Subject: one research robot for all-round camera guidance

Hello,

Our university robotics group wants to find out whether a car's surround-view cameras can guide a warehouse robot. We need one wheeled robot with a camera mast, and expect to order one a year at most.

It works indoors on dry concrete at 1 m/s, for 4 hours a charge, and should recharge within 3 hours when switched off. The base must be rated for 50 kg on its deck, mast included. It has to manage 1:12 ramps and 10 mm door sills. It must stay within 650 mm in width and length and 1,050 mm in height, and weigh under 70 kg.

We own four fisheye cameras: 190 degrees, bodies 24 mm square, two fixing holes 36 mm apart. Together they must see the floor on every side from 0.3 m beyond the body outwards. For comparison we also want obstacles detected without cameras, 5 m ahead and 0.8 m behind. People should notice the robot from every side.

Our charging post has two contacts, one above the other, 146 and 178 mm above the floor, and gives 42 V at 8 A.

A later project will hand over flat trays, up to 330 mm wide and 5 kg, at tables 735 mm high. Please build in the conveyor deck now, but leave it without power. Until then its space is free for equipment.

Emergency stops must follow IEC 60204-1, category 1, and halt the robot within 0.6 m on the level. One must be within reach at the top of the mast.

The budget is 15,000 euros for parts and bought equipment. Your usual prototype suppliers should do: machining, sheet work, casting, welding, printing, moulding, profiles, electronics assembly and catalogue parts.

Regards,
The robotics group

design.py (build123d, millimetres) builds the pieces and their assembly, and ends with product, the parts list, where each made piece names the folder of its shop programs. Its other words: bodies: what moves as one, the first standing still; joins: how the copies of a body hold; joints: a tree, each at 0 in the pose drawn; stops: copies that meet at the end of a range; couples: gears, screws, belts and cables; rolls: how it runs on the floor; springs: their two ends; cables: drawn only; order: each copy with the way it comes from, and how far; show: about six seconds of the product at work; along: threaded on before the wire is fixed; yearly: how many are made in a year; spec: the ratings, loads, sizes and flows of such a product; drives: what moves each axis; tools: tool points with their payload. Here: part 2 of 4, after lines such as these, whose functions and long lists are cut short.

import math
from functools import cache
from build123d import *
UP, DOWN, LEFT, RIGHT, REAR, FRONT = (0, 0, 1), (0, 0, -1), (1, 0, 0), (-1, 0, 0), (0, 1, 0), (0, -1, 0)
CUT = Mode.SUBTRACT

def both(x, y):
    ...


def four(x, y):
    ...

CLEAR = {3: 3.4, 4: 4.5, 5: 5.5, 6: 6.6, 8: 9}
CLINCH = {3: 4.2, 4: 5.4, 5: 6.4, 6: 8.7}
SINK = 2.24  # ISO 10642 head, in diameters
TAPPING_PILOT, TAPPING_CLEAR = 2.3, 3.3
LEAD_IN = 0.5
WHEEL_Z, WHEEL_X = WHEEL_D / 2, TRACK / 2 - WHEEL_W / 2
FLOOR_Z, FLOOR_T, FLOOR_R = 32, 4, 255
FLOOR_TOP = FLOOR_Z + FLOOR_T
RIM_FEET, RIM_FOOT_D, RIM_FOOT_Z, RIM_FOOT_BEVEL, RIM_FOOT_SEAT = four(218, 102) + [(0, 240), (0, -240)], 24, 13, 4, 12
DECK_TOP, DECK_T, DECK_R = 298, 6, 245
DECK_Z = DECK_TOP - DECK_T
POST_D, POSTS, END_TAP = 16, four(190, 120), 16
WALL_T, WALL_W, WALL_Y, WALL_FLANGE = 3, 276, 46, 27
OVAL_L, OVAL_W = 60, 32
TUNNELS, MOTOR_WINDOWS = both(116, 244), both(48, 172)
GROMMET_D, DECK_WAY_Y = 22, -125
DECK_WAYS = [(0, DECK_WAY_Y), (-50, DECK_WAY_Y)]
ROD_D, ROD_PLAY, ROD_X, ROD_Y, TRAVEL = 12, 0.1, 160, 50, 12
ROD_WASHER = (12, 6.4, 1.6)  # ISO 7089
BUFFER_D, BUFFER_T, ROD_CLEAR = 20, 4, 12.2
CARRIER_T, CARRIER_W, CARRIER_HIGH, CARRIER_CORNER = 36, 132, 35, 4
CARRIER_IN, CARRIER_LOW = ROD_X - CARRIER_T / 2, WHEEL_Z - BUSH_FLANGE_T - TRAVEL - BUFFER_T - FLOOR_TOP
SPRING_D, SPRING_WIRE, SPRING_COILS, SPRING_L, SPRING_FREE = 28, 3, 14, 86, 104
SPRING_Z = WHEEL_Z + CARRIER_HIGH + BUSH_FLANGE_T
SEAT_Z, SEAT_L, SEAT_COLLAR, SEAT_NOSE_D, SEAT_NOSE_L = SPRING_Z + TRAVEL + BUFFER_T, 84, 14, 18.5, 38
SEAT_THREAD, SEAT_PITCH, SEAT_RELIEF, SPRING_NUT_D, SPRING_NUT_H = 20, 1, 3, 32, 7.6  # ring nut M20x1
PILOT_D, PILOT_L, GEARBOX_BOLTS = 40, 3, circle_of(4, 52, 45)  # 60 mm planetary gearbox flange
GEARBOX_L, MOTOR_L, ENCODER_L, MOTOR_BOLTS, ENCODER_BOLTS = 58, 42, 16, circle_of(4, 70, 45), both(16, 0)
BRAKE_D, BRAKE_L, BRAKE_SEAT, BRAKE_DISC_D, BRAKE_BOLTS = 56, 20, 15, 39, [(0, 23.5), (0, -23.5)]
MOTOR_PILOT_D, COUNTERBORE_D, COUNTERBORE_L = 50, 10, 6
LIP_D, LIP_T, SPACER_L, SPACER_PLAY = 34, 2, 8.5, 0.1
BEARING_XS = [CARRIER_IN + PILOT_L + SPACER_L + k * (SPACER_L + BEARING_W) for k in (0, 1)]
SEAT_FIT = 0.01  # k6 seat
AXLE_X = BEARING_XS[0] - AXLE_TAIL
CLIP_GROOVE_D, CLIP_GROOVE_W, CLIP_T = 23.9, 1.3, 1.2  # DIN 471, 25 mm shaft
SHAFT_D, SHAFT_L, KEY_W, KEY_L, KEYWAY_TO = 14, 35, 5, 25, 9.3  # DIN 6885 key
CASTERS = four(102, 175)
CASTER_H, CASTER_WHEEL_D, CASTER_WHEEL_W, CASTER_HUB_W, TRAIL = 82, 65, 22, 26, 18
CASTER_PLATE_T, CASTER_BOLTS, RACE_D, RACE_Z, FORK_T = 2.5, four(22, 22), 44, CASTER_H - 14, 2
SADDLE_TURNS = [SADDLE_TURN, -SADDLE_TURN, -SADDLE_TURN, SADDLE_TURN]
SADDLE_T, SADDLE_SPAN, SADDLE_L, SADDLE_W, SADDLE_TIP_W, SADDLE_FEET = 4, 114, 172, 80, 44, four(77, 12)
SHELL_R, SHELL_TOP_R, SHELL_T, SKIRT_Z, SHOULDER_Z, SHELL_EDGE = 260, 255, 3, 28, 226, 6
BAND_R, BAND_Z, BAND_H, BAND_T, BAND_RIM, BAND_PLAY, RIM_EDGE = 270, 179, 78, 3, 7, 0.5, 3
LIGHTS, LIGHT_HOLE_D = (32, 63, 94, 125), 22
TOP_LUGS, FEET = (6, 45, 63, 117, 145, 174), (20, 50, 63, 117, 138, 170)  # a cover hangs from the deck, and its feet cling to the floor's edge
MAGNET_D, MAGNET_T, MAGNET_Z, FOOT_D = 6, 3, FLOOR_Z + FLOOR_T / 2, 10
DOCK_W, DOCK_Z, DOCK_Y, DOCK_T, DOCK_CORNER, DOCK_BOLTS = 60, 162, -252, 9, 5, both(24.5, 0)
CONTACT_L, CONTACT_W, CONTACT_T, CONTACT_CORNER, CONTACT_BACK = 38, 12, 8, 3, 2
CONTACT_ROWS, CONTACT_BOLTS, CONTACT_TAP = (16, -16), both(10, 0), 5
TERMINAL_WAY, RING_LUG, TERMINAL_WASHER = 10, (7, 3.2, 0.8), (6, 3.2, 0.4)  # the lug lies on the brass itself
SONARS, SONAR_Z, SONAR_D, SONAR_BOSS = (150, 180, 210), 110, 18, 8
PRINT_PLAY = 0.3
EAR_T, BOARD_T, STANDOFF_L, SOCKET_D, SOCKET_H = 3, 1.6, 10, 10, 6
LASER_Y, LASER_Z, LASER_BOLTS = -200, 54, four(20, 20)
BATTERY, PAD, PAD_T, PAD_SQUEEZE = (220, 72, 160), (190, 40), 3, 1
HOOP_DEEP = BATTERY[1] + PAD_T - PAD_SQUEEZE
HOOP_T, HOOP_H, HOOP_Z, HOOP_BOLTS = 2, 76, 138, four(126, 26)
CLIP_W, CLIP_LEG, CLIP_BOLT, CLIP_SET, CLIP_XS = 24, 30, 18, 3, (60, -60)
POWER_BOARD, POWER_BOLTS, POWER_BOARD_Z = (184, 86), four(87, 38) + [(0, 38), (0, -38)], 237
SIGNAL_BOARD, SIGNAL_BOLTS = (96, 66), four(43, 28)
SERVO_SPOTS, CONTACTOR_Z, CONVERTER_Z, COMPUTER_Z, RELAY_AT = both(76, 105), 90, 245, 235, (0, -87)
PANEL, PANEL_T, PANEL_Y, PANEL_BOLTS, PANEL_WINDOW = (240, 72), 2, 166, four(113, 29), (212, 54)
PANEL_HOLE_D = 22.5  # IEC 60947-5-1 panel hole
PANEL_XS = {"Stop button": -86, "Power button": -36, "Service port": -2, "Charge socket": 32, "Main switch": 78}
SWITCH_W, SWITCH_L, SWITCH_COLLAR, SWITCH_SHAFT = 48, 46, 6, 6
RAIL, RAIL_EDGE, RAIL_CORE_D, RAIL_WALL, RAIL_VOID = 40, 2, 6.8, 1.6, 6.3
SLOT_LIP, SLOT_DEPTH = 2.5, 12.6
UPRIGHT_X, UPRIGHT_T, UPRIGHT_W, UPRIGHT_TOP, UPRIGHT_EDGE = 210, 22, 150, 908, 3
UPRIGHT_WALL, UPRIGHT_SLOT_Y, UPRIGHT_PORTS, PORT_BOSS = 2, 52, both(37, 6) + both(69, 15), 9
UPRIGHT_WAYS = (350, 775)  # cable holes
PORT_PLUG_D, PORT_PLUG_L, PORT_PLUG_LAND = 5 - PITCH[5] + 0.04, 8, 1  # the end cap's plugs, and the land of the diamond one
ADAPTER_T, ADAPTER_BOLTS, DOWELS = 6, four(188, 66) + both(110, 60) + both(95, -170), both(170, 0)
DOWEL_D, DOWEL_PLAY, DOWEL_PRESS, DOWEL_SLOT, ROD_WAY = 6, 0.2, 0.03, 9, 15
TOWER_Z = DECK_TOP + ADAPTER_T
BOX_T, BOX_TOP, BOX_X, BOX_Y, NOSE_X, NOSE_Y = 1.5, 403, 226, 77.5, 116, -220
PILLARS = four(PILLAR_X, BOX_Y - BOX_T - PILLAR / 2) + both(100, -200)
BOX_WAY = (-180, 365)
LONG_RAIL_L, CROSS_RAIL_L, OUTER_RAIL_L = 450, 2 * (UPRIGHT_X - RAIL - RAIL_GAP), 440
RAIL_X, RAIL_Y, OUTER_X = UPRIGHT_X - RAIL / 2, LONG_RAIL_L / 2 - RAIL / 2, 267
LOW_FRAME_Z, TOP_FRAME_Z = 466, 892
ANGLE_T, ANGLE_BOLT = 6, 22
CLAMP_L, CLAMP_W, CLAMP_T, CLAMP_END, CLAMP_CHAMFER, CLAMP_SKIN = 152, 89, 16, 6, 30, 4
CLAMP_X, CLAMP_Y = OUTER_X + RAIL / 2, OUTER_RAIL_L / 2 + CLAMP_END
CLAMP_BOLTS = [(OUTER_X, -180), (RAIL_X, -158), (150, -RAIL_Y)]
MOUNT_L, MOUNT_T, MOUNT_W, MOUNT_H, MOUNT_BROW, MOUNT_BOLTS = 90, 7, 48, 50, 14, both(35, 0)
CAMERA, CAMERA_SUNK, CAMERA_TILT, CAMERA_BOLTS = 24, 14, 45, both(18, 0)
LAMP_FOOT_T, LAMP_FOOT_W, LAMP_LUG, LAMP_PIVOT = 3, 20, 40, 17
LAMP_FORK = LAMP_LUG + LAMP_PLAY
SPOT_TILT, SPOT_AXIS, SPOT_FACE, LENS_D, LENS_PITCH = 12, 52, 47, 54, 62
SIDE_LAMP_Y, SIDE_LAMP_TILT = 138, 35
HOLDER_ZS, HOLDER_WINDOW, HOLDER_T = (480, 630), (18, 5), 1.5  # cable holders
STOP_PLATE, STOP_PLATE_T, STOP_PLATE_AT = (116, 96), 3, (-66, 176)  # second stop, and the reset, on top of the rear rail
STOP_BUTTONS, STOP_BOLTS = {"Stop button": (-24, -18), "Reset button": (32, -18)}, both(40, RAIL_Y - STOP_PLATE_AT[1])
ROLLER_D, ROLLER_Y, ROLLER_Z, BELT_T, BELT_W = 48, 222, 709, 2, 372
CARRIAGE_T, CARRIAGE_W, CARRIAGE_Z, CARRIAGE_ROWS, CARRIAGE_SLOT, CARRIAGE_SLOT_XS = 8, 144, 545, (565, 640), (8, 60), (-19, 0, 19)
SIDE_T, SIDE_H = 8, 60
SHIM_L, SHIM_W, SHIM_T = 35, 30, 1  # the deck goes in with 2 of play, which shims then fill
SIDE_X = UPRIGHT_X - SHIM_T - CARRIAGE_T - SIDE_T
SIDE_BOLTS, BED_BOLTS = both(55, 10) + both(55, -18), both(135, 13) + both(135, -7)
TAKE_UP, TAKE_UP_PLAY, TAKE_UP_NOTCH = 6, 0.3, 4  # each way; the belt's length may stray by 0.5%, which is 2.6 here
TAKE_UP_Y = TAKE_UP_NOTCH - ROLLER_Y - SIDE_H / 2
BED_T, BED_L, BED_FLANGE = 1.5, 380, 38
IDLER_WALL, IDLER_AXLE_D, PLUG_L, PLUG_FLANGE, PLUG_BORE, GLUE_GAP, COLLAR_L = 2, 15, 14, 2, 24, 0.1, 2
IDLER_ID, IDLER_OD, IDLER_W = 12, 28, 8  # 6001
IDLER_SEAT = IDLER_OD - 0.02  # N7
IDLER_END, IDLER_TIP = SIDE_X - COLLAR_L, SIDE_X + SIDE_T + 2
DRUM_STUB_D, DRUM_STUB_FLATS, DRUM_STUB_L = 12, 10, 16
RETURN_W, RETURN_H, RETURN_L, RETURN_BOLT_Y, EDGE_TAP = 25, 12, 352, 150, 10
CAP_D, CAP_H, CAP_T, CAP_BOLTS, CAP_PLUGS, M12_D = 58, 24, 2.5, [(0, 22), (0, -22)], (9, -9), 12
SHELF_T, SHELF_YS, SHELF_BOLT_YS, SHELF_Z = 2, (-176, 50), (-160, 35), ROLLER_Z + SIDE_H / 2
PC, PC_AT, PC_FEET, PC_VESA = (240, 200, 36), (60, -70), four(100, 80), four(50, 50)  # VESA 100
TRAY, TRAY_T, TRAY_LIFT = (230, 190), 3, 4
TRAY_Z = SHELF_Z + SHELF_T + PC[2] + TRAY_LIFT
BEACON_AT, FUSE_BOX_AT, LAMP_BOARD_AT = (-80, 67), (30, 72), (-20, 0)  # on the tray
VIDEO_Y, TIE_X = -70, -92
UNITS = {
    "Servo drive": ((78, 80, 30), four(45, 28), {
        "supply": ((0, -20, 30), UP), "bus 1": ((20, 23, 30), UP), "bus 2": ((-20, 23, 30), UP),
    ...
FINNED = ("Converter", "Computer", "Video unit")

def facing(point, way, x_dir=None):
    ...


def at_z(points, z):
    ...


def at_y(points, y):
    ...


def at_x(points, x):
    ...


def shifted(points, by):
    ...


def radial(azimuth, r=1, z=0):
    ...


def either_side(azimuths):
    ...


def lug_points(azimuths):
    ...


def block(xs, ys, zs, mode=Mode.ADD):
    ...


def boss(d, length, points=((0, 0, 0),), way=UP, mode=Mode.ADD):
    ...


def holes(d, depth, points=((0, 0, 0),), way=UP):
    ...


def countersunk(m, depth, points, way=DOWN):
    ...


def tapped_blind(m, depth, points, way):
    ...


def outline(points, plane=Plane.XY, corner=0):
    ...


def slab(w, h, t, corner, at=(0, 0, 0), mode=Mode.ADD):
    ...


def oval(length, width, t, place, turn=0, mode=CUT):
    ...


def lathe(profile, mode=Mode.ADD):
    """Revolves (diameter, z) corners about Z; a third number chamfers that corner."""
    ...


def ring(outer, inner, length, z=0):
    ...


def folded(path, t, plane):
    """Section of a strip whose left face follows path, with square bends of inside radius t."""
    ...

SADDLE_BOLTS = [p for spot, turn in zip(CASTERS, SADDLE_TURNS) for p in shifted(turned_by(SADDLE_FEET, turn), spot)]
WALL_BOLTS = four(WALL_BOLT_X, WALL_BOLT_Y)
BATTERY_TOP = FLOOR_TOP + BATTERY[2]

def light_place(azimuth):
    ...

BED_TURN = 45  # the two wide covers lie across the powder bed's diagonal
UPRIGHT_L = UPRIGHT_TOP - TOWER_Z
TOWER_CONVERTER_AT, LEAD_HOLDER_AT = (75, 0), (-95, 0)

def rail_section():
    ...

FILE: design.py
def make_long_rail():
    section = rail_section()
    with BuildPart() as rail:
        extrude(section, LONG_RAIL_L / 2, both=True)
        holes(CLEAR[8], RAIL, [(-RAIL / 2, 0, z) for z in (UPRIGHT_SLOT_Y, -UPRIGHT_SLOT_Y)], LEFT)
    return rail.part


def make_cross_rail():
    section = rail_section()
    with BuildPart() as rail:
        extrude(section, CROSS_RAIL_L / 2, both=True)
    return rail.part


def make_outer_rail():
    section = rail_section()
    with BuildPart() as rail:
        extrude(section, OUTER_RAIL_L / 2, both=True)
    return rail.part


@cache
def make_corner_clamp_a():
    """Half of a corner of the top frame, on its outer face; the frame's corner is the origin."""
    plan = [(0, 0), (0, CLAMP_W), (CLAMP_CHAMFER - CLAMP_L, CLAMP_W), (-CLAMP_L, CLAMP_W - CLAMP_CHAMFER), (-CLAMP_L, 0)]
    bolts = shifted(CLAMP_BOLTS, (-CLAMP_X, CLAMP_Y))
    with BuildPart() as clamp:
        extrude(outline(plan, corner=2), CLAMP_T, dir=UP)
        slab(RAIL, CLAMP_END, RAIL / 2 - PRINT_PLAY, 2, (-RAIL / 2, CLAMP_END / 2, CLAMP_T))
        for w, h, x, y in ((48, 76, -58, 45), (28, 42, -102, 28)):  # pockets
            slab(w, h, CLAMP_T, 4, (x, y, CLAMP_SKIN), CUT)
        countersunk(6, CLAMP_T, at_z(bolts, 0), UP)
    return clamp.part


def make_corner_clamp_b():
    other = make_corner_clamp_a()
    with BuildPart() as clamp:
        mirror(other, Plane.YZ)
    return clamp.part


MOUNT_RUN = MOUNT_H - MOUNT_BROW
CAMERA_SEAT = facing((0, RAIL / 2 - MOUNT_RUN / 2, MOUNT_BROW + MOUNT_RUN / 2), (0, math.cos(math.radians(CAMERA_TILT)), math.sin(math.radians(CAMERA_TILT))), LEFT)


def make_camera_mount():
    """On its face against the rail; +y looks away from the robot."""
    seat = Plane(CAMERA_SEAT)
    with BuildPart() as mount:
        slab(MOUNT_L, RAIL, MOUNT_T, 4)
        extrude(outline([(-RAIL / 2, 0), (RAIL / 2, 0), (RAIL / 2, MOUNT_BROW), (RAIL / 2 - MOUNT_RUN, MOUNT_H), (-RAIL / 2, MOUNT_H)], Plane.YZ), MOUNT_W / 2, both=True)
        with BuildSketch(seat):
            Rectangle(CAMERA + 2 * PRINT_PLAY, CAMERA + 2 * PRINT_PLAY)
        extrude(amount=-CAMERA_SUNK - PRINT_PLAY, mode=CUT)
        extrude(outline([(-7, 6), (7, 6), (7, 20), (0, 28), (-7, 20)], Plane.XZ.offset(4)), RAIL / 2, dir=FRONT, mode=CUT)  # cable way
        holes(TAPPING_PILOT, 9, [seat.from_local_coords(p) for p in at_z(CAMERA_BOLTS, 0)], -seat.z_dir)
        holes(CLEAR[6], MOUNT_T, at_z(MOUNT_BOLTS, 0))
    return mount.part


def make_lamp_foot():
    t, top = LAMP_FOOT_T, LAMP_PIVOT + LAMP_FOOT_W / 2
    with BuildPart() as foot:
        extrude(folded([(-LAMP_FORK / 2, top), (-LAMP_FORK / 2, t), (LAMP_FORK / 2, t), (LAMP_FORK / 2, top)], t, Plane.XZ), LAMP_FOOT_W / 2, both=True)
        fillet(foot.edges().filter_by(Axis.X).group_by(Axis.Z)[-1], LAMP_FOOT_W / 2 - 2)
        holes(CLEAR[6], t)
        holes(CLEAR[6], LAMP_FORK + 2 * t, [(-LAMP_FORK / 2 - t, 0, LAMP_PIVOT)], LEFT)
    return foot.part


def make_stop_plate():
    with BuildPart() as plate:
        slab(*STOP_PLATE, STOP_PLATE_T, 8)
        holes(PANEL_HOLE_D, STOP_PLATE_T, at_z(STOP_BUTTONS.values(), 0))
        holes(CLEAR[6], STOP_PLATE_T, at_z(STOP_BOLTS, 0))
    return plate.part


# ---------------------------------------------------------------- upper shelf
def make_carriage():
    """Flat, with x along the robot and y its height above the ground; z = 0 lies on the upright."""
    with BuildPart() as plate:
        slab(CARRIAGE_W, SHELF_Z - CARRIAGE_Z, CARRIAGE_T, 4, (0, (SHELF_Z + CARRIAGE_Z) / 2, 0))
        holes(CLEAR[8], CARRIAGE_T, [(x, z, 0) for row in CARRIAGE_ROWS for x, z in both(UPRIGHT_SLOT_Y, row)])
        for x in CARRIAGE_SLOT_XS:
            oval(CARRIAGE_SLOT[1], CARRIAGE_SLOT[0], CARRIAGE_T, Location((x, sum(CARRIAGE_ROWS) / 2 - 10, 0)), 90)
        slab(80, 50, CARRIAGE_T, 8, (0, ROLLER_Z - 5, 0), CUT)
        countersunk(5, CARRIAGE_T, at_z(shifted(SIDE_BOLTS, (0, ROLLER_Z)), 0), UP)
    return plate.part


def belt_side():
    """Flat, with x along the robot and y up from the rollers' axes."""
    oval(2 * ROLLER_Y + SIDE_H, SIDE_H, SIDE_T, Location(), mode=Mode.ADD)
    oval(IDLER_ID + TAKE_UP_PLAY + 2 * TAKE_UP, IDLER_ID + TAKE_UP_PLAY, SIDE_T, Location((-ROLLER_Y, 0, 0)))
    block((TAKE_UP_Y - 2 * TAKE_UP_NOTCH, TAKE_UP_Y), (-SIDE_T / 2, SIDE_T / 2), (0, SIDE_T), CUT)
    holes(CLEAR[4], -ROLLER_Y - TAKE_UP_Y, [(TAKE_UP_Y, 0, SIDE_T / 2)], LEFT)
    holes(5, SIDE_T, at_z(SIDE_BOLTS, 0))
    holes(CLEAR[4], SIDE_T, at_z(BED_BOLTS, 0))
    tapped_blind(4, EDGE_TAP, [(y, SIDE_H / 2, SIDE_T / 2) for y in SHELF_BOLT_YS], FRONT)
    tapped_blind(4, EDGE_TAP, at_z(both(RETURN_BOLT_Y, -SIDE_H / 2), SIDE_T / 2), REAR)


def make_left_belt_side():
    with BuildPart() as side:
        belt_side()
        holes(CLEAR[6], SIDE_T, [(ROLLER_Y, 0, 0)])
    return side.part


def make_right_belt_side():
    with BuildPart() as side:
        belt_side()
        with BuildSketch(Plane((ROLLER_Y, 0, 0))):
            Circle(DRUM_STUB_D / 2 + 0.15)
            Rectangle(2 * DRUM_STUB_D, DRUM_STUB_FLATS + 0.3, mode=Mode.INTERSECT)
        extrude(amount=SIDE_T, mode=CUT)
        holes(3, SIDE_T, at_z(shifted(CAP_BOLTS, (ROLLER_Y, 0)), 0))
    return side.part


def make_belt_bed():
    top = ROLLER_D / 2
    with BuildPart() as bed:
        extrude(folded([(-SIDE_X, top - BED_FLANGE), (-SIDE_X, top), (SIDE_X, top), (SIDE_X, top - BED_FLANGE)], BED_T, Plane.XZ), BED_L / 2, both=True)
        holes(CLINCH[4], 2 * SIDE_X, at_x(BED_BOLTS, -SIDE_X), LEFT)
        holes(7, 2 * SIDE_X, at_x(SIDE_BOLTS[:2], -SIDE_X), LEFT)
    return bed.part


IDLER_TUBE_L = 2 * (IDLER_END - PLUG_FLANGE)
IDLER_TAPS = [(-IDLER_AXLE_D / 2, 0, side * (SIDE_X + SIDE_T / 2)) for side in (1, -1)]


def make_idler_tube():
    with BuildPart() as tube:
        ring(ROLLER_D, ROLLER_D - 2 * IDLER_WALL, IDLER_TUBE_L, -IDLER_TUBE_L / 2)
    return tube.part


def make_idler_plug():
    body = ROLLER_D - 2 * IDLER_WALL - GLUE_GAP
    with BuildPart() as plug:
        lathe([(IDLER_SEAT, 0, LEAD_IN), (ROLLER_D, 0), (ROLLER_D, -PLUG_FLANGE), (body, -PLUG_FLANGE), (body, -PLUG_L, LEAD_IN),
               (PLUG_BORE, -PLUG_L), (PLUG_BORE, -IDLER_W), (IDLER_SEAT, -IDLER_W)])
    return plug.part


def make_idler_axle():
    seat, shoulder = IDLER_ID + SEAT_FIT, IDLER_END - IDLER_W
    with BuildPart() as axle:
        lathe([(0, -IDLER_TIP), (seat, -IDLER_TIP, LEAD_IN), (seat, -shoulder), (IDLER_AXLE_D, -shoulder), (IDLER_AXLE_D, shoulder), (seat, shoulder),
               (seat, IDLER_TIP, LEAD_IN), (0, IDLER_TIP)])
        holes(4, IDLER_AXLE_D, IDLER_TAPS, LEFT)
    return axle.part


def make_return_rail():
    with BuildPart() as rail:
        block((SIDE_T / 2 - RETURN_W, SIDE_T / 2), (-RETURN_L / 2, RETURN_L / 2), (-RETURN_H, 0))
        holes(CLEAR[4], RETURN_H, [(0, RETURN_BOLT_Y, 0), (0, -RETURN_BOLT_Y, 0)], DOWN)
    return rail.part


CAP_FLAT, CAP_WALL = CAP_D / 2 + 1, 6


def make_terminal_cap():
    """Over the drum motor's hollow stub; -x points to the rear."""
    with BuildPart() as cap:
        boss(CAP_D, CAP_H)
        fillet(cap.edges().group_by(Axis.Z)[-1], CAP_T)
        block((-CAP_FLAT, 0), (-21, 21), (0, CAP_H))
        holes(CAP_D - 2 * CAP_T, CAP_H - CAP_T)
        block((CAP_WALL - CAP_FLAT, 0), (CAP_T - 21, 21 - CAP_T), (0, CAP_H - CAP_T), CUT)
        boss(10, CAP_H - CAP_T, at_z(CAP_BOLTS, 0))
        holes(CLEAR[3], CAP_H, at_z(CAP_BOLTS, 0))
        holes(M12_D + PRINT_PLAY, CAP_WALL, [(-CAP_FLAT, v, CAP_H / 2 - 1) for v in CAP_PLUGS], LEFT)
    return cap.part


SHELF_BOLTS = [p for y in SHELF_BOLT_YS for p in both(SIDE_X + SIDE_T / 2, y)]
TRAY_TAPS = shifted(both(32, 0), BEACON_AT) + shifted(UNITS["Fuse box"][1], FUSE_BOX_AT)


def make_shelf():
    with BuildPart() as shelf:
        slab(2 * (SIDE_X + SIDE_T + 2), SHELF_YS[1] - SHELF_YS[0], SHELF_T, 4, (0, sum(SHELF_YS) / 2, 0))
        slab(90, 160, SHELF_T, 10, (-125, sum(SHELF_YS) / 2, 0), CUT)
        holes(CLEAR[4], SHELF_T, at_z(SHELF_BOLTS, 0))
        holes(CLEAR[3], SHELF_T, at_z(shifted(PC_FEET, PC_AT), 0))
    return shelf.part


def make_tray():
    with BuildPart() as tray:
        slab(*TRAY, TRAY_T, 6)
        holes(CLEAR[4], TRAY_T, at_z(PC_VESA, 0))
        holes(3, TRAY_T, at_z(TRAY_TAPS, 0))
        holes(CLINCH[3], TRAY_T, at_z(shifted(SIGNAL_BOLTS, LAMP_BOARD_AT), 0))
    return tray.part


# ---------------------------------------------------------------- bought units
def hex_cut(across, depth, z):
    with BuildSketch(Plane.XY.offset(z)) as socket:
        RegularPolygon(across / 2, 6, major_radius=False)
    extrude(socket.sketch, -depth, mode=CUT)


HEX_KEY = {3: 2, 4: 2.5, 5: 3, 6: 4, 8: 5}
BUTTON_HEAD = {3: 5.7, 4: 7.6, 5: 9.5, 6: 10.5, 8: 14}
CAP_HEAD = {3: 5.5, 4: 7, 5: 8.5, 6: 10}


@cache
def make_screw(standard, m, length):
    with BuildPart() as screw:
        if standard == "ISO10642":
            lathe([(0, 0), (SINK * m, 0), (m, -0.62 * m), (m, -length, 0.1 * m), (0, -length)])
            hex_cut(HEX_KEY[m], 0.4 * m, 0)
        elif standard == "ISO7380":
            d, high = BUTTON_HEAD[m], 0.55 * m
            lathe([(0, high), (0.55 * d, high), (0.9 * d, 0.4 * high), (d, 0.15 * high), (d, 0), (m, 0), (m, -length, 0.1 * m), (0, -length)])
            hex_cut(HEX_KEY[m], 0.6 * high, high)
        elif standard == "ISO4026":
            lathe([(0, 0), (m, 0, 0.1 * m), (m, -length, 0.15 * m), (0, -length)])
            hex_cut(m / 2, m / 2, 0)
        elif standard == "ISO4762":
            lathe([(0, m), (CAP_HEAD[m], m, 0.1 * m), (CAP_HEAD[m], 0), (m, 0), (m, -length, 0.1 * m), (0, -length)])
            hex_cut(0.8 * m, 0.55 * m, m)
        else:
            lathe([(0, 2.4), (3.6, 2.4), (5.5, 1.4), (5.5, 0), (m, 0), (m, 2.3 - length), (0.6, -length), (0, -length)])
    return screw.part


def make_clinch_nut(m):
    d, high = {4: (7.9, 2), 5: (8.7, 2), 6: (11, 4)}[m]
    with BuildPart() as nut:
        lathe([(m, -0.9), (CLINCH[m], -0.9), (CLINCH[m], 0), (d, 0), (d, high), (m, high)])
    return nut.part


def make_ring(outer, inner, length, z=0):
    """Stand-offs, inserts, washers and the rings of ball bearings."""
    with BuildPart() as part:
        ring(outer, inner, length, z)
    return part.part


def make_lock_nut(m, across, high):
    with BuildPart() as nut:
        with BuildSketch():
            RegularPolygon(across / 2, 6, major_radius=False)
            Circle(m / 2, mode=CUT)
        extrude(amount=high)
    return nut.part


def make_spring_nut():
    with BuildPart() as nut:
        ring(SPRING_NUT_D, SEAT_THREAD, SPRING_NUT_H)
        with PolarLocations(SPRING_NUT_D / 2, 4):
            Box(4, 4, 2 * SPRING_NUT_H, mode=CUT)
    return nut.part


def make_magnet():
    with BuildPart() as magnet:
        boss(MAGNET_D, MAGNET_T)
    return magnet.part


def make_shim():
    """About its bolt; the slot opens toward -x."""
    tip = CARRIAGE_W / 2 - UPRIGHT_SLOT_Y
    with BuildPart() as shim:
        slab(SHIM_L, SHIM_W, SHIM_T, 2, (tip - SHIM_L / 2, 0, 0))
        oval(SHIM_L + CLEAR[8], CLEAR[8], SHIM_T, Location((-SHIM_L / 2, 0, 0)))
    return shim.part


def make_dowel():
    with BuildPart() as pin:
        lathe([(0, 0), (DOWEL_D, 0, 0.6), (DOWEL_D, 12, 0.6), (0, 12)])
    return pin.part


def make_circlip():
    with BuildPart() as clip:
        ring(29, CLIP_GROOVE_D, CLIP_T)
        block((12.2, 15.5), (-5, 5), (0, CLIP_T))
        block((0, 16), (-1, 1), (0, CLIP_T), CUT)
    return clip.part


def make_key():
    with BuildPart() as key:
        oval(KEY_L, KEY_W, KEY_W, facing((SHAFT_D / 2 - 3, 0, SHAFT_L - 2.5 - KEY_L / 2), LEFT, UP), mode=Mode.ADD)
    return key.part


CLAMP_SCREW_Z = 17 - GEARBOX_L


def make_gearbox_case():
    """The flange's face is z = 0, and the shaft points to +z."""
    with BuildPart() as case:
        boss(60, GEARBOX_L, way=DOWN)
        slab(60, 60, 14, 4, (0, 0, -GEARBOX_L))
        lathe([(0, 0), (PILOT_D - 0.02, 0), (PILOT_D - 0.02, PILOT_L, LEAD_IN), (0, PILOT_L)])
        holes(17.1, 30 + PILOT_L, [(0, 0, PILOT_L)], DOWN)
        holes(37, 8.1, [(0, 0, -30)])
        holes(20.2, GEARBOX_L - 30, [(0, 0, -GEARBOX_L)])
        holes(MOTOR_PILOT_D, 3, [(0, 0, -GEARBOX_L)])
        holes(7, 31, [(0, 0, CLAMP_SCREW_Z)], REAR)
        holes(5, 12, at_z(GEARBOX_BOLTS, 0), DOWN)
        holes(4, 10, at_z(MOTOR_BOLTS, -GEARBOX_L))
    return case.part


def make_gearbox_output():
    key = make_key()
    with BuildPart() as shaft:
        lathe([(0, -20), (10.1, -20), (10.1, -29.5), (36, -29.5), (36, -22), (17, -22), (17, PILOT_L),
               (SHAFT_D - 0.02, PILOT_L), (SHAFT_D - 0.02, SHAFT_L, LEAD_IN), (0, SHAFT_L)])
        add(key, mode=CUT)
    return shaft.part


def make_gearbox_input():
    with BuildPart() as hub:
        lathe([(0, -20.2), (10, -20.2), (10, -30.1), (20, -30.1), (20, 4 - GEARBOX_L), (8, 4 - GEARBOX_L), (8, 24 - GEARBOX_L), (0, 24 - GEARBOX_L)])
        holes(4, 11, [(0, 0, CLAMP_SCREW_Z)], REAR)
    return hub.part


MOTOR_SOCKET, BRAKE_SOCKET, ENCODER_SOCKET = (0, 28, -18), (0, BRAKE_D / 2 - 1, 7), (0, 22, ENCODER_L / 2)


def make_motor_stator():
    with BuildPart() as stator:
        slab(60, 60, 6, 4, (0, 0, -6))
        boss(57, MOTOR_L, way=DOWN)
        boss(MOTOR_PILOT_D - 0.02, 2.5)
        boss(14, SOCKET_H, [MOTOR_SOCKET], REAR)
        holes(30, MOTOR_L - 20, [(0, 0, -10)], DOWN)
        holes(8.1, MOTOR_L + 3, [(0, 0, -MOTOR_L)])
        holes(CLEAR[4], 6, at_z(MOTOR_BOLTS, 0), DOWN)
        holes(3, 7, at_z(BRAKE_BOLTS, -MOTOR_L))
    return stator.part


def make_motor_rotor():
    tail = -MOTOR_L - BRAKE_L - 10
    with BuildPart() as rotor:
        boss(8, 22 - tail, [(0, 0, tail)])
        boss(29, MOTOR_L - 22, [(0, 0, -11)], DOWN)
        for flat in ((8, 22), (tail, -MOTOR_L)):
            block((-4, 4), (3.5, 4), flat, CUT)
    return rotor.part


def make_brake_body():
    with BuildPart() as brake:
        boss(BRAKE_D, BRAKE_L)
        boss(SOCKET_D, SOCKET_H, [BRAKE_SOCKET], REAR)
        holes(9, BRAKE_L)
        holes(BRAKE_DISC_D + 1, 4.2, [(0, 0, 2)])
        holes(CLEAR[3], BRAKE_L, at_z(BRAKE_BOLTS, 0))
        holes(6.5, BRAKE_L, at_z(BRAKE_BOLTS, BRAKE_SEAT))
        holes(3, 7, at_z(ENCODER_BOLTS, BRAKE_L), DOWN)
    return brake.part


def make_brake_disc():
    with BuildPart() as disc:
        ring(BRAKE_DISC_D, 8.04, 4, 2.1)
        block((-3, 3), (3.52, 5), (2.1, 6.1))
    return disc.part


def make_encoder():
    with BuildPart() as encoder:
        boss(46, ENCODER_L)
        boss(SOCKET_D, SOCKET_H, [ENCODER_SOCKET], REAR)
        holes(9, 12)
        holes(CLEAR[3], ENCODER_L, at_z(ENCODER_BOLTS, 0))
        holes(6.5, ENCODER_L, at_z(ENCODER_BOLTS, 5))
    return encoder.part


def make_caster_plate():
    under = CASTER_H - CASTER_PLATE_T
    with BuildPart() as plate:
        slab(60, 60, CASTER_PLATE_T, 6, (0, 0, under))
        lathe([(0, under), (RACE_D, under), (RACE_D, RACE_Z + 8), (12, RACE_Z + 8), (12, RACE_Z), (20, RACE_Z), (20, RACE_Z - 2), (0, RACE_Z - 2)])
        holes(CLEAR[4], CASTER_PLATE_T, at_z(CASTER_BOLTS, under))
    return plate.part


def make_caster_fork():
    axle, crown, half = CASTER_WHEEL_D / 2, RACE_Z + 2, CASTER_HUB_W / 2
    leg = [(-15, crown), (TRAIL - 8, axle - 8), (TRAIL + 8, axle - 8), (TRAIL + 8, axle + 8), (15, crown)]
    with BuildPart() as fork:
        ring(RACE_D, 12.1, 7.8, RACE_Z + 0.1)
        for x in (half, -half - FORK_T):
            extrude(outline(leg, Plane.YZ.offset(x)), FORK_T, dir=LEFT)
        boss(6, CASTER_HUB_W + 4 * FORK_T, [(-half - 2 * FORK_T, TRAIL, axle)], LEFT)
    return fork.part


def make_caster_wheel():
    hub, tread = CASTER_HUB_W / 2 - 0.2, CASTER_WHEEL_W / 2
    with BuildPart() as wheel:
        lathe([(6.1, -hub), (14, -hub), (14, -tread), (CASTER_WHEEL_D, -tread, 2), (CASTER_WHEEL_D, tread, 2), (14, tread), (14, hub), (6.1, hub)])
    return wheel.part


def make_unit(name, screw=3):
    (w, h, deep), fixings, sockets = UNITS[name]
    reach = [2 * max(abs(p[k]) for p in fixings) + 3 * screw for k in (0, 1)]
    with BuildPart() as unit:
        slab(w, h, deep, 3)
        slab(max(reach[0], w - 8), max(reach[1], h - 8), EAR_T, 2)
        holes(CLEAR[screw], EAR_T, at_z(fixings, 0))
        if w > 100:
            block((8 - w / 2, w / 2 - 8), (-h, h), (0, 1.5), CUT)
        if name in FINNED:
            with Locations((0, 0, deep)), GridLocations(8, 0, int(w / 8) - 1, 1):
                Box(4, h, 10, mode=CUT)
        for point, way in sockets.values():
            boss(SOCKET_D, SOCKET_H, [point], way)
    return unit.part


BATTERY_SOCKETS = {key: ((x, BATTERY[1] / 2, BATTERY[2] - 10), REAR) for key, x in (("power", 63), ("charge", 88), ("data", -80))}
LASER_SOCKET = (0, 25, 16)


def make_battery():
    with BuildPart() as pack:
        slab(BATTERY[0], BATTERY[1], BATTERY[2], 5)
        for key, (point, way) in BATTERY_SOCKETS.items():
            boss(16 if key == "power" else SOCKET_D, SOCKET_H, [point], way)
    return pack.part


def make_laser():
    with BuildPart() as laser:
        slab(50, 50, 34, 5)
        lathe([(0, 34), (50, 34), (50, 44), (44, 46), (40, 70, 2), (0, 70)])
        boss(SOCKET_D, SOCKET_H, [LASER_SOCKET], REAR)
        holes(3, 6, at_z(LASER_BOLTS, 0))
    return laser.part


SONAR_L, CONTROL_L, STOP_H = 28, 36, 31


def make_sonar():
    with BuildPart() as sonar:
        lathe([(0, 1.5), (14, 1.5), (14, 2), (SONAR_D + 5, 2, 1), (SONAR_D + 5, 0), (SONAR_D, 0), (SONAR_D, -SONAR_L, 1), (0, -SONAR_L)])
    return sonar.part


def make_control(name):
    """A device for a 22 mm panel hole."""
    push_head = [(20, 4), (20, 6), (0, 6)]
    head = {"Stop button": [(22, 4), (22, 16), (40, 16), (40, 24), (30, 30), (0, STOP_H)], "Power button": push_head,
            "Reset button": push_head}.get(name, [(16, 4), (16, -8), (0, -8)])
    with BuildPart() as control:
        lathe([(0, -CONTROL_L), (21, -CONTROL_L), (21, -14), (22, -14), (22, 0), (28, 0), (28, 4), *head])
    return control.part


def make_main_switch():
    """Comes from under the panel, whose face is z = 0; its collar takes a nut."""
    with BuildPart() as switch:
        slab(SWITCH_W, SWITCH_W, SWITCH_L, 4, (0, 0, -PANEL_T - SWITCH_L))
        boss(22, PANEL_T + SWITCH_COLLAR, [(0, 0, -PANEL_T)])
        slab(SWITCH_SHAFT, SWITCH_SHAFT, 12, 0.5, (0, 0, SWITCH_COLLAR))
    return switch.part


def make_main_knob():
    with BuildPart() as knob:
        boss(34, 8)
        slab(10, 40, 20, 4)
        slab(SWITCH_SHAFT - 0.04, SWITCH_SHAFT - 0.04, 13, 0.5, mode=CUT)
    return knob.part


def make_oval_grommet():
    with BuildPart() as grommet:
        oval(OVAL_L, OVAL_W, WALL_T, Location(), mode=Mode.ADD)
        oval(OVAL_L + 6, OVAL_W + 6, -1.5, Location(), mode=Mode.ADD)
        oval(OVAL_L + 1.6, OVAL_W + 1.6, 1.5, Location((0, 0, WALL_T)), mode=Mode.ADD)
        oval(OVAL_L - 4, OVAL_W - 4, 10, Location((0, 0, -5)))
    return grommet.part


def make_grommet(wall):
    bore, lip = GROMMET_D - 4, GROMMET_D + 1.6
    with BuildPart() as grommet:
        lathe([(bore, 1.5), (GROMMET_D + 4, 1.5), (GROMMET_D + 4, 0), (GROMMET_D, 0), (GROMMET_D, -wall), (lip, -wall), (bore + 2, -wall - 2.5), (bore, -wall - 2.5)])
    return grommet.part


def make_slot_nut(m):
    """Under the lips of a slot that runs along x; the rail's face is z = 0. A sprung ball on the slot's floor keeps it where it is set."""
    with BuildPart() as nut:
        extrude(outline([(-8, -SLOT_LIP), (-8, -8.5), (-6, -10.5), (6, -10.5), (8, -8.5), (8, -SLOT_LIP)], Plane.YZ), 10, both=True)
        holes(m, SLOT_DEPTH, way=DOWN)
        with Locations((7, 0, 2.4 - SLOT_DEPTH)):
            Sphere(2.4)
    return nut.part


def make_angle_bracket():
    with BuildPart() as bracket:
        extrude(outline([(0, 0), (RAIL, 0), (RAIL, ANGLE_T), (ANGLE_T, RAIL), (0, RAIL)]), 19, both=True)
        block((ANGLE_T, RAIL), (ANGLE_T, RAIL), (-15, 15), CUT)
        holes(CLEAR[8], ANGLE_T, [(ANGLE_BOLT, 0, 0)], REAR)
        holes(CLEAR[8], ANGLE_T, [(0, ANGLE_BOLT, 0)], LEFT)
    return bracket.part


def make_rail_cap():
    with BuildPart() as cap:
        slab(RAIL, RAIL, 3, RAIL_EDGE)
        boss(RAIL_CORE_D + 0.04, 10, way=DOWN)
    return cap.part


def make_upright_cap():
    """A round plug in one outer screw port locates it; a diamond plug in the other grips only across the profile, so the ports' distance may stray."""
    ports, r = UPRIGHT_PORTS[2:], PORT_PLUG_D / 2
    with BuildPart() as cap:
        slab(UPRIGHT_W, UPRIGHT_T, 4, UPRIGHT_EDGE, (0, UPRIGHT_T / 2, 0))
        boss(PORT_PLUG_D, PORT_PLUG_L, at_z(ports, 0), DOWN)
        chamfer(cap.edges().group_by(Axis.Z)[0], LEAD_IN)
        for side in (1, -1):
            relief = [(side * u, v) for u, v in ((PORT_PLUG_LAND / 2, r), (r - LEAD_IN, 0), (PORT_PLUG_LAND / 2, -r), (2 * r, -r), (2 * r, r))]
            extrude(outline(shifted(relief, ports[1])), PORT_PLUG_L, dir=DOWN, mode=CUT)
    return cap.part


def make_cable_tie():
    """Round a rail and the cable under it."""
    half = RAIL / 2
    with BuildPart() as tie:
        for grow, mode in ((1, Mode.ADD), (0, CUT)):
            top = half + grow
            extrude(outline([(-top, top), (-top, -top), (0, -top - 5), (top, -top), (top, top)], Plane.YZ), 1.8, both=True, mode=mode)
        block((-1.8, 1.8), (-half - 1, -half), (half, half + 22))
    return tie.part


def make_cable_holder():
    """On its adhesive face; the cables run along y."""
    w, h = HOLDER_WINDOW
    with BuildPart() as holder:
        slab(w + 2 * HOLDER_T, 16, h + 2 * HOLDER_T, 1)
        block((-w / 2, w / 2), (-10, 10), (HOLDER_T, HOLDER_T + h), CUT)
    return holder.part


def make_camera():
    with BuildPart() as camera:
        slab(CAMERA, CAMERA, CAMERA_SUNK + 3, 2, (0, 0, -CAMERA_SUNK))
        slab(44, 10, 3, 4)
        boss(20, 8)
        with Locations((0, 0, 4)):
            Sphere(9)
        holes(TAPPING_CLEAR, 3, at_z(CAMERA_BOLTS, 0))
    return camera.part


def lamp_lug(height):
    """The cast lug by which a lamp swings in its foot, about x through the origin."""
    boss(20, LAMP_LUG, [(-LAMP_LUG / 2, 0, 0)], LEFT)
    block((-LAMP_LUG / 2, LAMP_LUG / 2), (-10, 10), (0, height))
    for side in (1, -1):
        holes(24, 60, [(side * LAMP_LUG / 2, 0, 0)], (side, 0, 0))
        holes(6, 12, [(side * LAMP_LUG / 2, 0, 0)], (-side, 0, 0))


SPOT_FRONT = facing((0, -SPOT_FACE, SPOT_AXIS), FRONT, LEFT)
SPOT_SOCKET, SIDE_LAMP_SOCKET = (-42, 2, SPOT_AXIS + 30), (0, 22, 34)


def make_spot_body():
    with BuildPart() as body:
        for deep, w, h in ((0, 142, 88), (16, 144, 92), (45, 128, 90), (67, 96, 66)):
            with BuildSketch(Plane(SPOT_FRONT).offset(-deep)):
                RectangleRounded(w, h, h / 2 - 2)
        loft(ruled=True)
        with Locations((0, 20, SPOT_AXIS)), GridLocations(9, 0, 5, 1):
            Box(4, 24, 100, mode=CUT)
        holes(LENS_D, 6, at_y(both(LENS_PITCH / 2, SPOT_AXIS), -SPOT_FACE), REAR)
        boss(SOCKET_D, 2 * SOCKET_H, [Vector(SPOT_SOCKET) - Vector(0, 0, SOCKET_H)])
        lamp_lug(20)
    return body.part


def make_spot_lens():
    with BuildPart() as lens:
        with BuildSketch(Plane.XZ):
            with BuildLine():
                Polyline((0, 9), (0, -6), (LENS_D / 2, -6), (LENS_D / 2, 0))
                TangentArc((0, 9), (LENS_D / 2, 0), tangent=(1, 0))
            make_face()
        revolve(axis=Axis.Z)
    return lens.part


def make_side_lamp():
    with BuildPart() as lamp:
        block((-45, 45), (-30, 22), (14, 54))
        fillet(lamp.edges().filter_by(Axis.Y), 8)
        block((-36, 36), (-30, -28), (24, 44), CUT)
        boss(SOCKET_D, SOCKET_H, [SIDE_LAMP_SOCKET], REAR)
        lamp_lug(16)
    return lamp.part


BEACON_SOCKET = (0, -26, 12)


def make_beacon_base():
    with BuildPart() as base:
        boss(54, 36)
        slab(74, 14, EAR_T, 4)
        holes(CLEAR[3], EAR_T, at_z(both(32, 0), 0))
        boss(SOCKET_D, SOCKET_H, [BEACON_SOCKET], FRONT)
    return base.part


def make_beacon_dome():
    with BuildPart() as dome:
        boss(50, 36, [(0, 0, 36)])
        fillet(dome.edges().group_by(Axis.Z)[-1], 14)
    return dome.part


PC_BUTTON = (93, -PC[1] / 2, PC[2] / 2)
PC_SOCKETS = {"network": ((55, -100, 18), FRONT), "supply": ((60, 100, 18), REAR), "video": ((20, 100, 18), REAR), "lamps": ((-40, 100, 18), REAR)}


def make_pc():
    with BuildPart() as pc:
        slab(*PC, 6)
        for point, way in PC_SOCKETS.values():
            boss(SOCKET_D, SOCKET_H, [point], way)
        with Locations((0, 0, PC[2] / 2)), GridLocations(0, 10, 1, 14):  # its fan draws air in at one side and blows it out at the other
            Box(PC[0], 5, 16, mode=CUT)
        holes(16, 1.5, [PC_BUTTON], REAR)
        boss(12, 3, [Vector(PC_BUTTON) + Vector(0, 1.5, 0)], FRONT)
        holes(3, 6, at_z(PC_FEET, 0))
        holes(4, 8, at_z(PC_VESA, PC[2]), DOWN)
    return pc.part


def make_belt():
    with BuildPart() as belt:
        with BuildSketch(Plane.YZ):
            SlotCenterToCenter(2 * ROLLER_Y, ROLLER_D + 2 * BELT_T)
            SlotCenterToCenter(2 * ROLLER_Y, ROLLER_D, mode=CUT)
        extrude(amount=BELT_W / 2, both=True)
    return belt.part

def make_drum_stator():
    with BuildPart() as stator:
        lathe([(0, SIDE_X), (17, SIDE_X), (17, 100), (40, 100), (40, -100), (17, -100), (17, -SIDE_X), (DRUM_STUB_D, -SIDE_X),
               (DRUM_STUB_D, -SIDE_X - DRUM_STUB_L), (0, -SIDE_X - DRUM_STUB_L)])
        for side in (1, -1):
            block((-10, 10), (side * DRUM_STUB_FLATS / 2, side * 10), (-SIDE_X, -SIDE_X - DRUM_STUB_L), CUT)
        holes(6, END_TAP, [(0, 0, SIDE_X)], DOWN)
    return stator.part


def make_drum_shell():
    with BuildPart() as shell:
        lathe([(17.1, IDLER_END), (ROLLER_D, IDLER_END), (ROLLER_D, -IDLER_END), (17.1, -IDLER_END), (17.1, -101), (41, -101), (41, 101), (17.1, 101)])
    return shell.part


PLUG_OUTLET = (0, 7, 14)


def make_drum_plug():
    with BuildPart() as plug:
        lathe([(0, -10), (M12_D, -10, LEAD_IN), (M12_D, 0), (15, 0), (15, 22), (13, 24), (13, 42, 2), (0, 42)])
        boss(8, SOCKET_H, [PLUG_OUTLET], REAR)
    return plug.part


# ---------------------------------------------------------------- places
HALF_TURN = Rot(0, 0, 180)
SIDES = [Location(), HALF_TURN]  # left, right


def spots(points, way=UP, x_dir=None):
    return [facing(p, way, x_dir) for p in points]


def on(frames, points, z, way=UP):
    """Places at points of each frame's own plane, z above it."""
    return [frame * facing((u, v, z), way, LEFT) for frame in frames for u, v in points]


def on_axle(x, way=LEFT):
    return [side * facing((x, 0, WHEEL_Z), way, REAR if way == LEFT else FRONT) for side in SIDES]


def on_rods(z, way=UP):
    return [side * facing((ROD_X, y, z), way, LEFT) for side in SIDES for y in (ROD_Y, -ROD_Y)]


def on_roller(y, xs):
    return [facing((side * x, y, ROLLER_Z), (side, 0, 0), REAR) for x in xs for side in (1, -1)]


def front_face(x, z, y=-WALL_Y):
    return facing((x, y, z), FRONT, LEFT)


def rear_face(x, z, y=WALL_Y):
    return facing((x, y, z), REAR, RIGHT)


FRAMES = [Pos(0, 0, LOW_FRAME_Z), Pos(0, 0, TOP_FRAME_Z)]
UPRIGHTS = [side * facing((UPRIGHT_X, 0, TOWER_Z), UP, FRONT) for side in SIDES]
ANGLES = [frame * Rot(0, 0, turn) * Pos(-x, -y, 0) for frame in FRAMES
          for turn, (x, y) in zip((0, 90, 180, 270), [(RAIL_X - RAIL / 2, RAIL_Y - RAIL / 2), (RAIL_Y - RAIL / 2, RAIL_X - RAIL / 2)] * 2)]
CLAMP_TURNS = [FRAMES[1] * turn for turn in (Location(), HALF_TURN, Rot(180, 0, 0), Rot(0, 180, 0))]
CLAMP_SEATS = [(turn, (side * x, y), LEFT if abs(y) == RAIL_Y else REAR) for side in (1, -1) for turn in CLAMP_TURNS for x, y in CLAMP_BOLTS]
MOUNTS = [facing(radial(a, r, TOP_FRAME_Z - RAIL / 2), DOWN, radial(a + 90)) for a, r in ((0, RAIL_Y), (90, OUTER_X), (180, RAIL_Y), (270, OUTER_X))]
LAMP_FEET = [Pos(0, -RAIL_Y, LOW_FRAME_Z + RAIL / 2), Pos(-RAIL_X, SIDE_LAMP_Y, LOW_FRAME_Z + RAIL / 2) * Rot(0, 0, -90)]
CARRIAGES = [side * facing((UPRIGHT_X - SHIM_T, 0, 0), RIGHT, FRONT) for side in SIDES]
DOCK, PANEL_FACE = front_face(0, DOCK_Z, DOCK_Y), Pos(0, PANEL_Y, DECK_TOP + PANEL_T)
TRAY_FACE = Pos(*PC_AT, TRAY_Z + TRAY_T)
STOP_FACE = Pos(*STOP_PLATE_AT, TOP_FRAME_Z + RAIL / 2 + STOP_PLATE_T)
BANDS = [Location(), Pos(0, 0, 2 * BAND_Z) * Rot(0, 180, 0)]
CAP = facing((-SIDE_X - SIDE_T, ROLLER_Y, ROLLER_Z), RIGHT, FRONT)
SPOT = LAMP_FEET[0] * Pos(0, 0, LAMP_PIVOT) * Rot(SPOT_TILT, 0, 0)
GRIP_ROWS = (LOW_FRAME_Z, *CARRIAGE_ROWS, TOP_FRAME_Z)

AT = {
    "Chassis floor": [Pos(0, 0, FLOOR_Z)],
    "Rim foot": spots(at_z(RIM_FEET, FLOOR_Z), DOWN),
    "Deck": [Pos(0, 0, DECK_Z)],
    "Post": spots(at_z(POSTS, FLOOR_TOP)),
    "Front bulkhead": [Location()],
    "Rear bulkhead": [HALF_TURN],
    "Caster saddle": [Pos(*p, FLOOR_TOP) * Rot(0, 0, turn) for p, turn in zip(CASTERS, SADDLE_TURNS)],
    "Caster plate": [Pos(*p) for p in CASTERS],
    "Caster fork": [Pos(*p) for p in CASTERS],
    "Caster wheel": spots([(x, y + TRAIL, CASTER_WHEEL_D / 2) for x, y in CASTERS], LEFT),
    "Guide rod": on_rods(FLOOR_TOP),
    "Buffer": on_rods(FLOOR_TOP) + on_rods(SEAT_Z - BUFFER_T),
    "Guide bush": on_rods(WHEEL_Z + CARRIER_HIGH) + on_rods(WHEEL_Z - CARRIER_LOW, DOWN),
    "Wheel spring": on_rods(SPRING_Z),
    "Spring seat": on_rods(SEAT_Z),
    "Spring nut": on_rods(SPRING_Z + SPRING_L),
    "Rod washer": on_rods(FLOOR_Z, DOWN),
    "Carrier": [side * Pos(ROD_X, 0, WHEEL_Z) for side in SIDES],
    "Axle bearing outer": on_axle(BEARING_XS[1]) + on_axle(BEARING_XS[0]),
    "Axle bearing inner": on_axle(BEARING_XS[1]) + on_axle(BEARING_XS[0]),
    "Bearing spacer": on_axle(BEARING_XS[1] - SPACER_L) + on_axle(BEARING_XS[0] - SPACER_L),
    "Axle spacer": on_axle(BEARING_XS[1] - SPACER_L),
    "Axle": on_axle(AXLE_X),
    "Circlip": on_axle(BEARING_XS[0] - CLIP_T),
    "Key": on_axle(CARRIER_IN),
    "Gearbox case": on_axle(CARRIER_IN),
    "Gearbox output": on_axle(CARRIER_IN),
    "Gearbox input": on_axle(CARRIER_IN),
    "Motor stator": on_axle(CARRIER_IN - GEARBOX_L),
    "Motor rotor": on_axle(CARRIER_IN - GEARBOX_L),
    "Brake body": on_axle(CARRIER_IN - GEARBOX_L - MOTOR_L, RIGHT),
    "Brake disc": on_axle(CARRIER_IN - GEARBOX_L - MOTOR_L, RIGHT),
    "Encoder": on_axle(CARRIER_IN - GEARBOX_L - MOTOR_L - BRAKE_L, RIGHT),
    "Wheel hub": on_axle(WHEEL_X),
    "Tyre": on_axle(WHEEL_X),
    "Laser mount": [Pos(0, 0, FLOOR_TOP)],
    "Laser": [Pos(0, LASER_Y, LASER_Z)],
    "Inertial unit": [Pos(0, 0, FLOOR_TOP)],
    "Battery": [Pos(0, WALL_Y + BATTERY[1] / 2, FLOOR_TOP)],
    "Battery hoop": [Pos(0, WALL_Y, HOOP_Z)],
    "Battery pad": [front_face(0, HOOP_Z, WALL_Y + HOOP_DEEP)],
    "Battery clip": [Pos(x, WALL_Y, BATTERY_TOP) for x in CLIP_XS],
    "Servo drive": [front_face(*p) for p in SERVO_SPOTS],
    "Contactor": [front_face(0, CONTACTOR_Z)],
    "Safety relay": [Pos(*RELAY_AT, FLOOR_TOP)],
    "Converter": [rear_face(0, CONVERTER_Z, WALL_T - WALL_Y), Pos(*TOWER_CONVERTER_AT, TOWER_Z) * HALF_TURN],
    "Computer": [front_face(0, COMPUTER_Z, WALL_Y - WALL_T)],
    "Power board": [front_face(0, POWER_BOARD_Z, WALL_T - WALL_Y - STANDOFF_L)],
    "Signal board": [rear_face(0, HOOP_Z, WALL_Y + HOOP_DEEP + STANDOFF_L), TRAY_FACE * Pos(*LAMP_BOARD_AT, STANDOFF_L - TRAY_T)],
    "Oval grommet": (spots(at_y(TUNNELS, -WALL_Y), REAR, UP) + spots(at_y(MOTOR_WINDOWS, -WALL_Y), REAR, LEFT) + spots(at_y(TUNNELS, WALL_Y), FRONT, UP)),
    "User panel": [Pos(0, PANEL_Y, DECK_TOP)],
    **{name: [PANEL_FACE * Pos(x, 0, 0)] for name, x in PANEL_XS.items()},
    "Main knob": [PANEL_FACE * Pos(PANEL_XS["Main switch"], 0, SWITCH_COLLAR)],
    "Control nut": (on([PANEL_FACE], [(x, 0) for name, x in PANEL_XS.items() if name != "Main switch"], -PANEL_T, DOWN)
                    + on([PANEL_FACE], [(PANEL_XS["Main switch"], 0)], 0) + on([STOP_FACE], STOP_BUTTONS.values(), -STOP_PLATE_T, DOWN)),
    "Stop plate": [STOP_FACE * Pos(0, 0, -STOP_PLATE_T)],
    "Reset button": [STOP_FACE * Pos(*STOP_BUTTONS["Reset button"])],
    "Front cover": [Rot(0, 0, -BED_TURN)],
    "Rear cover": [Rot(0, 0, -BED_TURN)],
    "Left cover": [Location()],
    "Right cover": [Location()],
    "Light band": BANDS,
    "Light band nose": BANDS,
    "Light band tail": BANDS,
    "Magnet": [facing(radial(a, FLOOR_R, MAGNET_Z), radial(a)) for a in either_side(FEET)],
    "Light board": [light_place(a) for a in either_side(LIGHTS)],
    "Dock plate": [DOCK],
    "Dock contact": on([DOCK], [(0, v) for v in CONTACT_ROWS], CONTACT_BACK),
    "Sonar": [facing(radial(a, SHELL_R - 1, SONAR_Z), radial(a)) for a in SONARS],
    "Sonar nut": [facing(radial(a, SHELL_R - 1 - SONAR_BOSS, SONAR_Z), -radial(a)) for a in SONARS],
    "Adapter plate": [Pos(0, 0, DECK_TOP)],
    "Dowel": spots(at_z(DOWELS, DECK_Z)),
    "Box front": [Pos(0, 0, DECK_TOP)],
    "Box back": [front_face(0, 0, BOX_Y)],
    "Box lid": [Pos(0, 0, BOX_TOP)],
    "Box pillar": [Pos(*p, TOWER_Z) for p in PILLARS],
    "Lead holder": [Pos(*LEAD_HOLDER_AT, TOWER_Z)],
    "Upright": UPRIGHTS,
    "Upright cap": [place * Pos(0, 0, UPRIGHT_L) for place in UPRIGHTS],
    "Grommet": [side * facing((UPRIGHT_X, 0, z), RIGHT) for side in SIDES for z in UPRIGHT_WAYS] + [rear_face(*BOX_WAY, BOX_Y)],
    "Deck grommet": [Pos(*p, DECK_TOP) for p in DECK_WAYS],
    "Long rail": [frame * facing((x, 0, 0), REAR, LEFT) for frame in FRAMES for x in (RAIL_X, -RAIL_X)],
    "Cross rail": [frame * facing((0, y, 0), LEFT, REAR) for frame in FRAMES for y in (-RAIL_Y, RAIL_Y)],
    "Outer rail": [FRAMES[1] * facing((x, 0, 0), REAR, LEFT) for x in (OUTER_X, -OUTER_X)],
    "Rail cap": [frame * facing((x, y, 0), (0, y, 0), LEFT) for frame in FRAMES for x, y in four(RAIL_X, LONG_RAIL_L / 2)],
    "Angle bracket": ANGLES,
    "Corner clamp A": [turn * Pos(CLAMP_X, -CLAMP_Y, -RAIL / 2 - CLAMP_T) for turn in CLAMP_TURNS],
    "Corner clamp B": [turn * Pos(-CLAMP_X, -CLAMP_Y, -RAIL / 2 - CLAMP_T) for turn in CLAMP_TURNS],
    "Camera mount": MOUNTS,
    "Camera": [mount * CAMERA_SEAT for mount in MOUNTS],
    "Video unit": [facing((RAIL_X - 2, VIDEO_Y, TOP_FRAME_Z - RAIL / 2), DOWN, REAR) * Pos(0, 2, 0)],
    "Cable tie": [FRAMES[1] * Pos(TIE_X, -RAIL_Y, 0)],
    "Cable holder": [rear_face(-UPRIGHT_X - UPRIGHT_T / 2, z, UPRIGHT_W / 2) for z in HOLDER_ZS],
    "Lamp foot": LAMP_FEET,
    "Lamp washer": [foot * facing((side * (LAMP_FORK / 2 + LAMP_FOOT_T), 0, LAMP_PIVOT), (side, 0, 0)) for foot in LAMP_FEET for side in (1, -1)],
    "Spot body": [SPOT],
    "Spot lens": on([SPOT * SPOT_FRONT], both(LENS_PITCH / 2, 0), 0),
    "Side lamp": [LAMP_FEET[1] * Pos(0, 0, LAMP_PIVOT) * Rot(SIDE_LAMP_TILT, 0, 0)],
    "Carriage": CARRIAGES,
    "Shim": [plate * Pos(0, row, -SHIM_T) * turn * Pos(UPRIGHT_SLOT_Y, 0, 0) for plate in CARRIAGES for row in CARRIAGE_ROWS for turn in SIDES],
    "Left belt side": [facing((SIDE_X, 0, ROLLER_Z), LEFT, REAR)],
    "Right belt side": [facing((-SIDE_X - SIDE_T, 0, ROLLER_Z), LEFT, REAR)],
    "Belt bed": [Pos(0, 0, ROLLER_Z)],
    "Belt": [Pos(0, 0, ROLLER_Z)],
    "Idler tube": on_roller(-ROLLER_Y, [0])[:1],
    "Idler axle": on_roller(-ROLLER_Y, [0])[:1],
    "Idler plug": on_roller(-ROLLER_Y, [IDLER_END]),
    "Idler bearing outer": on_roller(-ROLLER_Y, [IDLER_END - IDLER_W]),
    "Idler bearing inner": on_roller(-ROLLER_Y, [IDLER_END - IDLER_W]),
    "Idler collar": on_roller(-ROLLER_Y, [IDLER_END]),
    "Drum stator": on_roller(ROLLER_Y, [0])[:1],
    "Drum shell": on_roller(ROLLER_Y, [0])[:1],
    "Drum nut": [CAP],
    "Terminal cap": [CAP],
    "Drum plug": [CAP * facing((-CAP_FLAT, v, CAP_H / 2 - 1), RIGHT, FRONT) for v in CAP_PLUGS],
    "Return rail": [side * Pos(SIDE_X + SIDE_T / 2, 0, ROLLER_Z - SIDE_H / 2) for side in SIDES],
    "Shelf": [Pos(0, 0, SHELF_Z)],
    "PC": [Pos(*PC_AT, SHELF_Z + SHELF_T)],
    "Tray": [Pos(*PC_AT, TRAY_Z)],
    "Beacon base": [TRAY_FACE * Pos(*BEACON_AT)],
    "Beacon dome": [TRAY_FACE * Pos(*BEACON_AT)],
    "Fuse box": [TRAY_FACE * Pos(*FUSE_BOX_AT)],
}
BOARD_POSTS = [(AT["Power board"], POWER_BOLTS), (AT["Signal board"], SIGNAL_BOLTS)]
ANGLE_SEATS = [angle * seat for angle in ANGLES for seat in (facing((ANGLE_BOLT, 0, 0), REAR, LEFT), facing((0, ANGLE_BOLT, 0), LEFT, REAR))]
LIGHT_SEATS = on(LAMP_FEET, [(0, 0)], 0) + on(AT["Video unit"], UNITS["Video unit"][1], 0) + on(AT["Stop plate"], STOP_BOLTS, 0)
AT["Stop button"].append(STOP_FACE * Pos(*STOP_BUTTONS["Stop button"]))
AT |= {
    "Ring lug": on(AT["Dock contact"], [(0, 0)], 0, DOWN),
    "Terminal washer": on(AT["Dock contact"], [(0, 0)], -RING_LUG[2], DOWN),
    "Wall nut": spots(at_z(WALL_BOLTS, FLOOR_TOP + WALL_T)) + spots(at_z(WALL_BOLTS, DECK_Z - WALL_T), DOWN),
    "Deck nut": spots(at_z(ADAPTER_BOLTS, DECK_Z), DOWN),
    "Bed nut": [side * facing((SIDE_X - BED_T, y, ROLLER_Z + z), RIGHT) for side in SIDES for y, z in BED_BOLTS],
    "Stand-off": [p for boards, bolts in BOARD_POSTS for p in on(boards, bolts, -STANDOFF_L)],
    "Insert": spots(at_z(lug_points(TOP_LUGS), DECK_Z)),
    "Upright nut": [side * facing((UPRIGHT_X, y, z), RIGHT, UP) for side in SIDES for row in GRIP_ROWS for y, z in both(UPRIGHT_SLOT_Y, row)],
    "Angle nut": ANGLE_SEATS,
    "Clamp nut": [turn * facing((*p, -RAIL / 2), DOWN, along) for turn, p, along in CLAMP_SEATS],
    "Socket nut": on(AT["Drum plug"], [(0, 0)], -CAP_WALL, DOWN),
    "Tray spacer": on(AT["PC"], PC_VESA, PC[2]),
    "Frame washer": [frame * facing((x, y, 0), (-x, 0, 0)) for frame in FRAMES for x, y in four(UPRIGHT_X - RAIL, UPRIGHT_SLOT_Y)],
    "Mount washer": on(MOUNTS, MOUNT_BOLTS, MOUNT_T),
    "Fitting nut": LIGHT_SEATS + on(MOUNTS, MOUNT_BOLTS, 0),
}


def ears(name, numbers=None):
    return on([AT[name][k - 1] for k in numbers] if numbers else AT[name], UNITS[name][1], EAR_T)


# Screws in the drives, wheels, castors, rods and posts go in with medium thread locker.
SCREWS = {
    "Floor screw": ("ISO7380", 6, 16, on_rods(FLOOR_Z - ROD_WASHER[2], DOWN) + spots(at_z(POSTS, FLOOR_Z), DOWN)),
    "Deck screw": ("ISO10642", 6, 20, spots(at_z(POSTS, DECK_TOP))),
    "Wall foot screw": ("ISO7380", 5, 10, spots(at_z(WALL_BOLTS, FLOOR_Z), DOWN)),
    "Wall head screw": ("ISO10642", 5, 12, spots(at_z(WALL_BOLTS, DECK_TOP))),
    "Saddle screw": ("ISO7380", 4, 8, spots(at_z(SADDLE_BOLTS, FLOOR_TOP + SADDLE_T))),
    "Rim foot screw": ("ISO4762", 4, 16, spots(at_z(RIM_FEET, FLOOR_Z - RIM_FOOT_SEAT), DOWN)),
    "Caster screw": ("ISO7380", 4, 8, on(AT["Caster plate"], CASTER_BOLTS, CASTER_H - CASTER_PLATE_T, DOWN)),
    "Gearbox screw": ("ISO4762", 5, 40, on(AT["Gearbox case"], GEARBOX_BOLTS, CARRIER_T - COUNTERBORE_L)),
    "Motor screw": ("ISO4762", 4, 14, on(AT["Motor stator"], MOTOR_BOLTS, -6, DOWN)),
    "Pinion screw": ("ISO4026", 4, 6, [hub * facing((0, 3.5 + 6, CLAMP_SCREW_Z), REAR) for hub in AT["Gearbox input"]]),
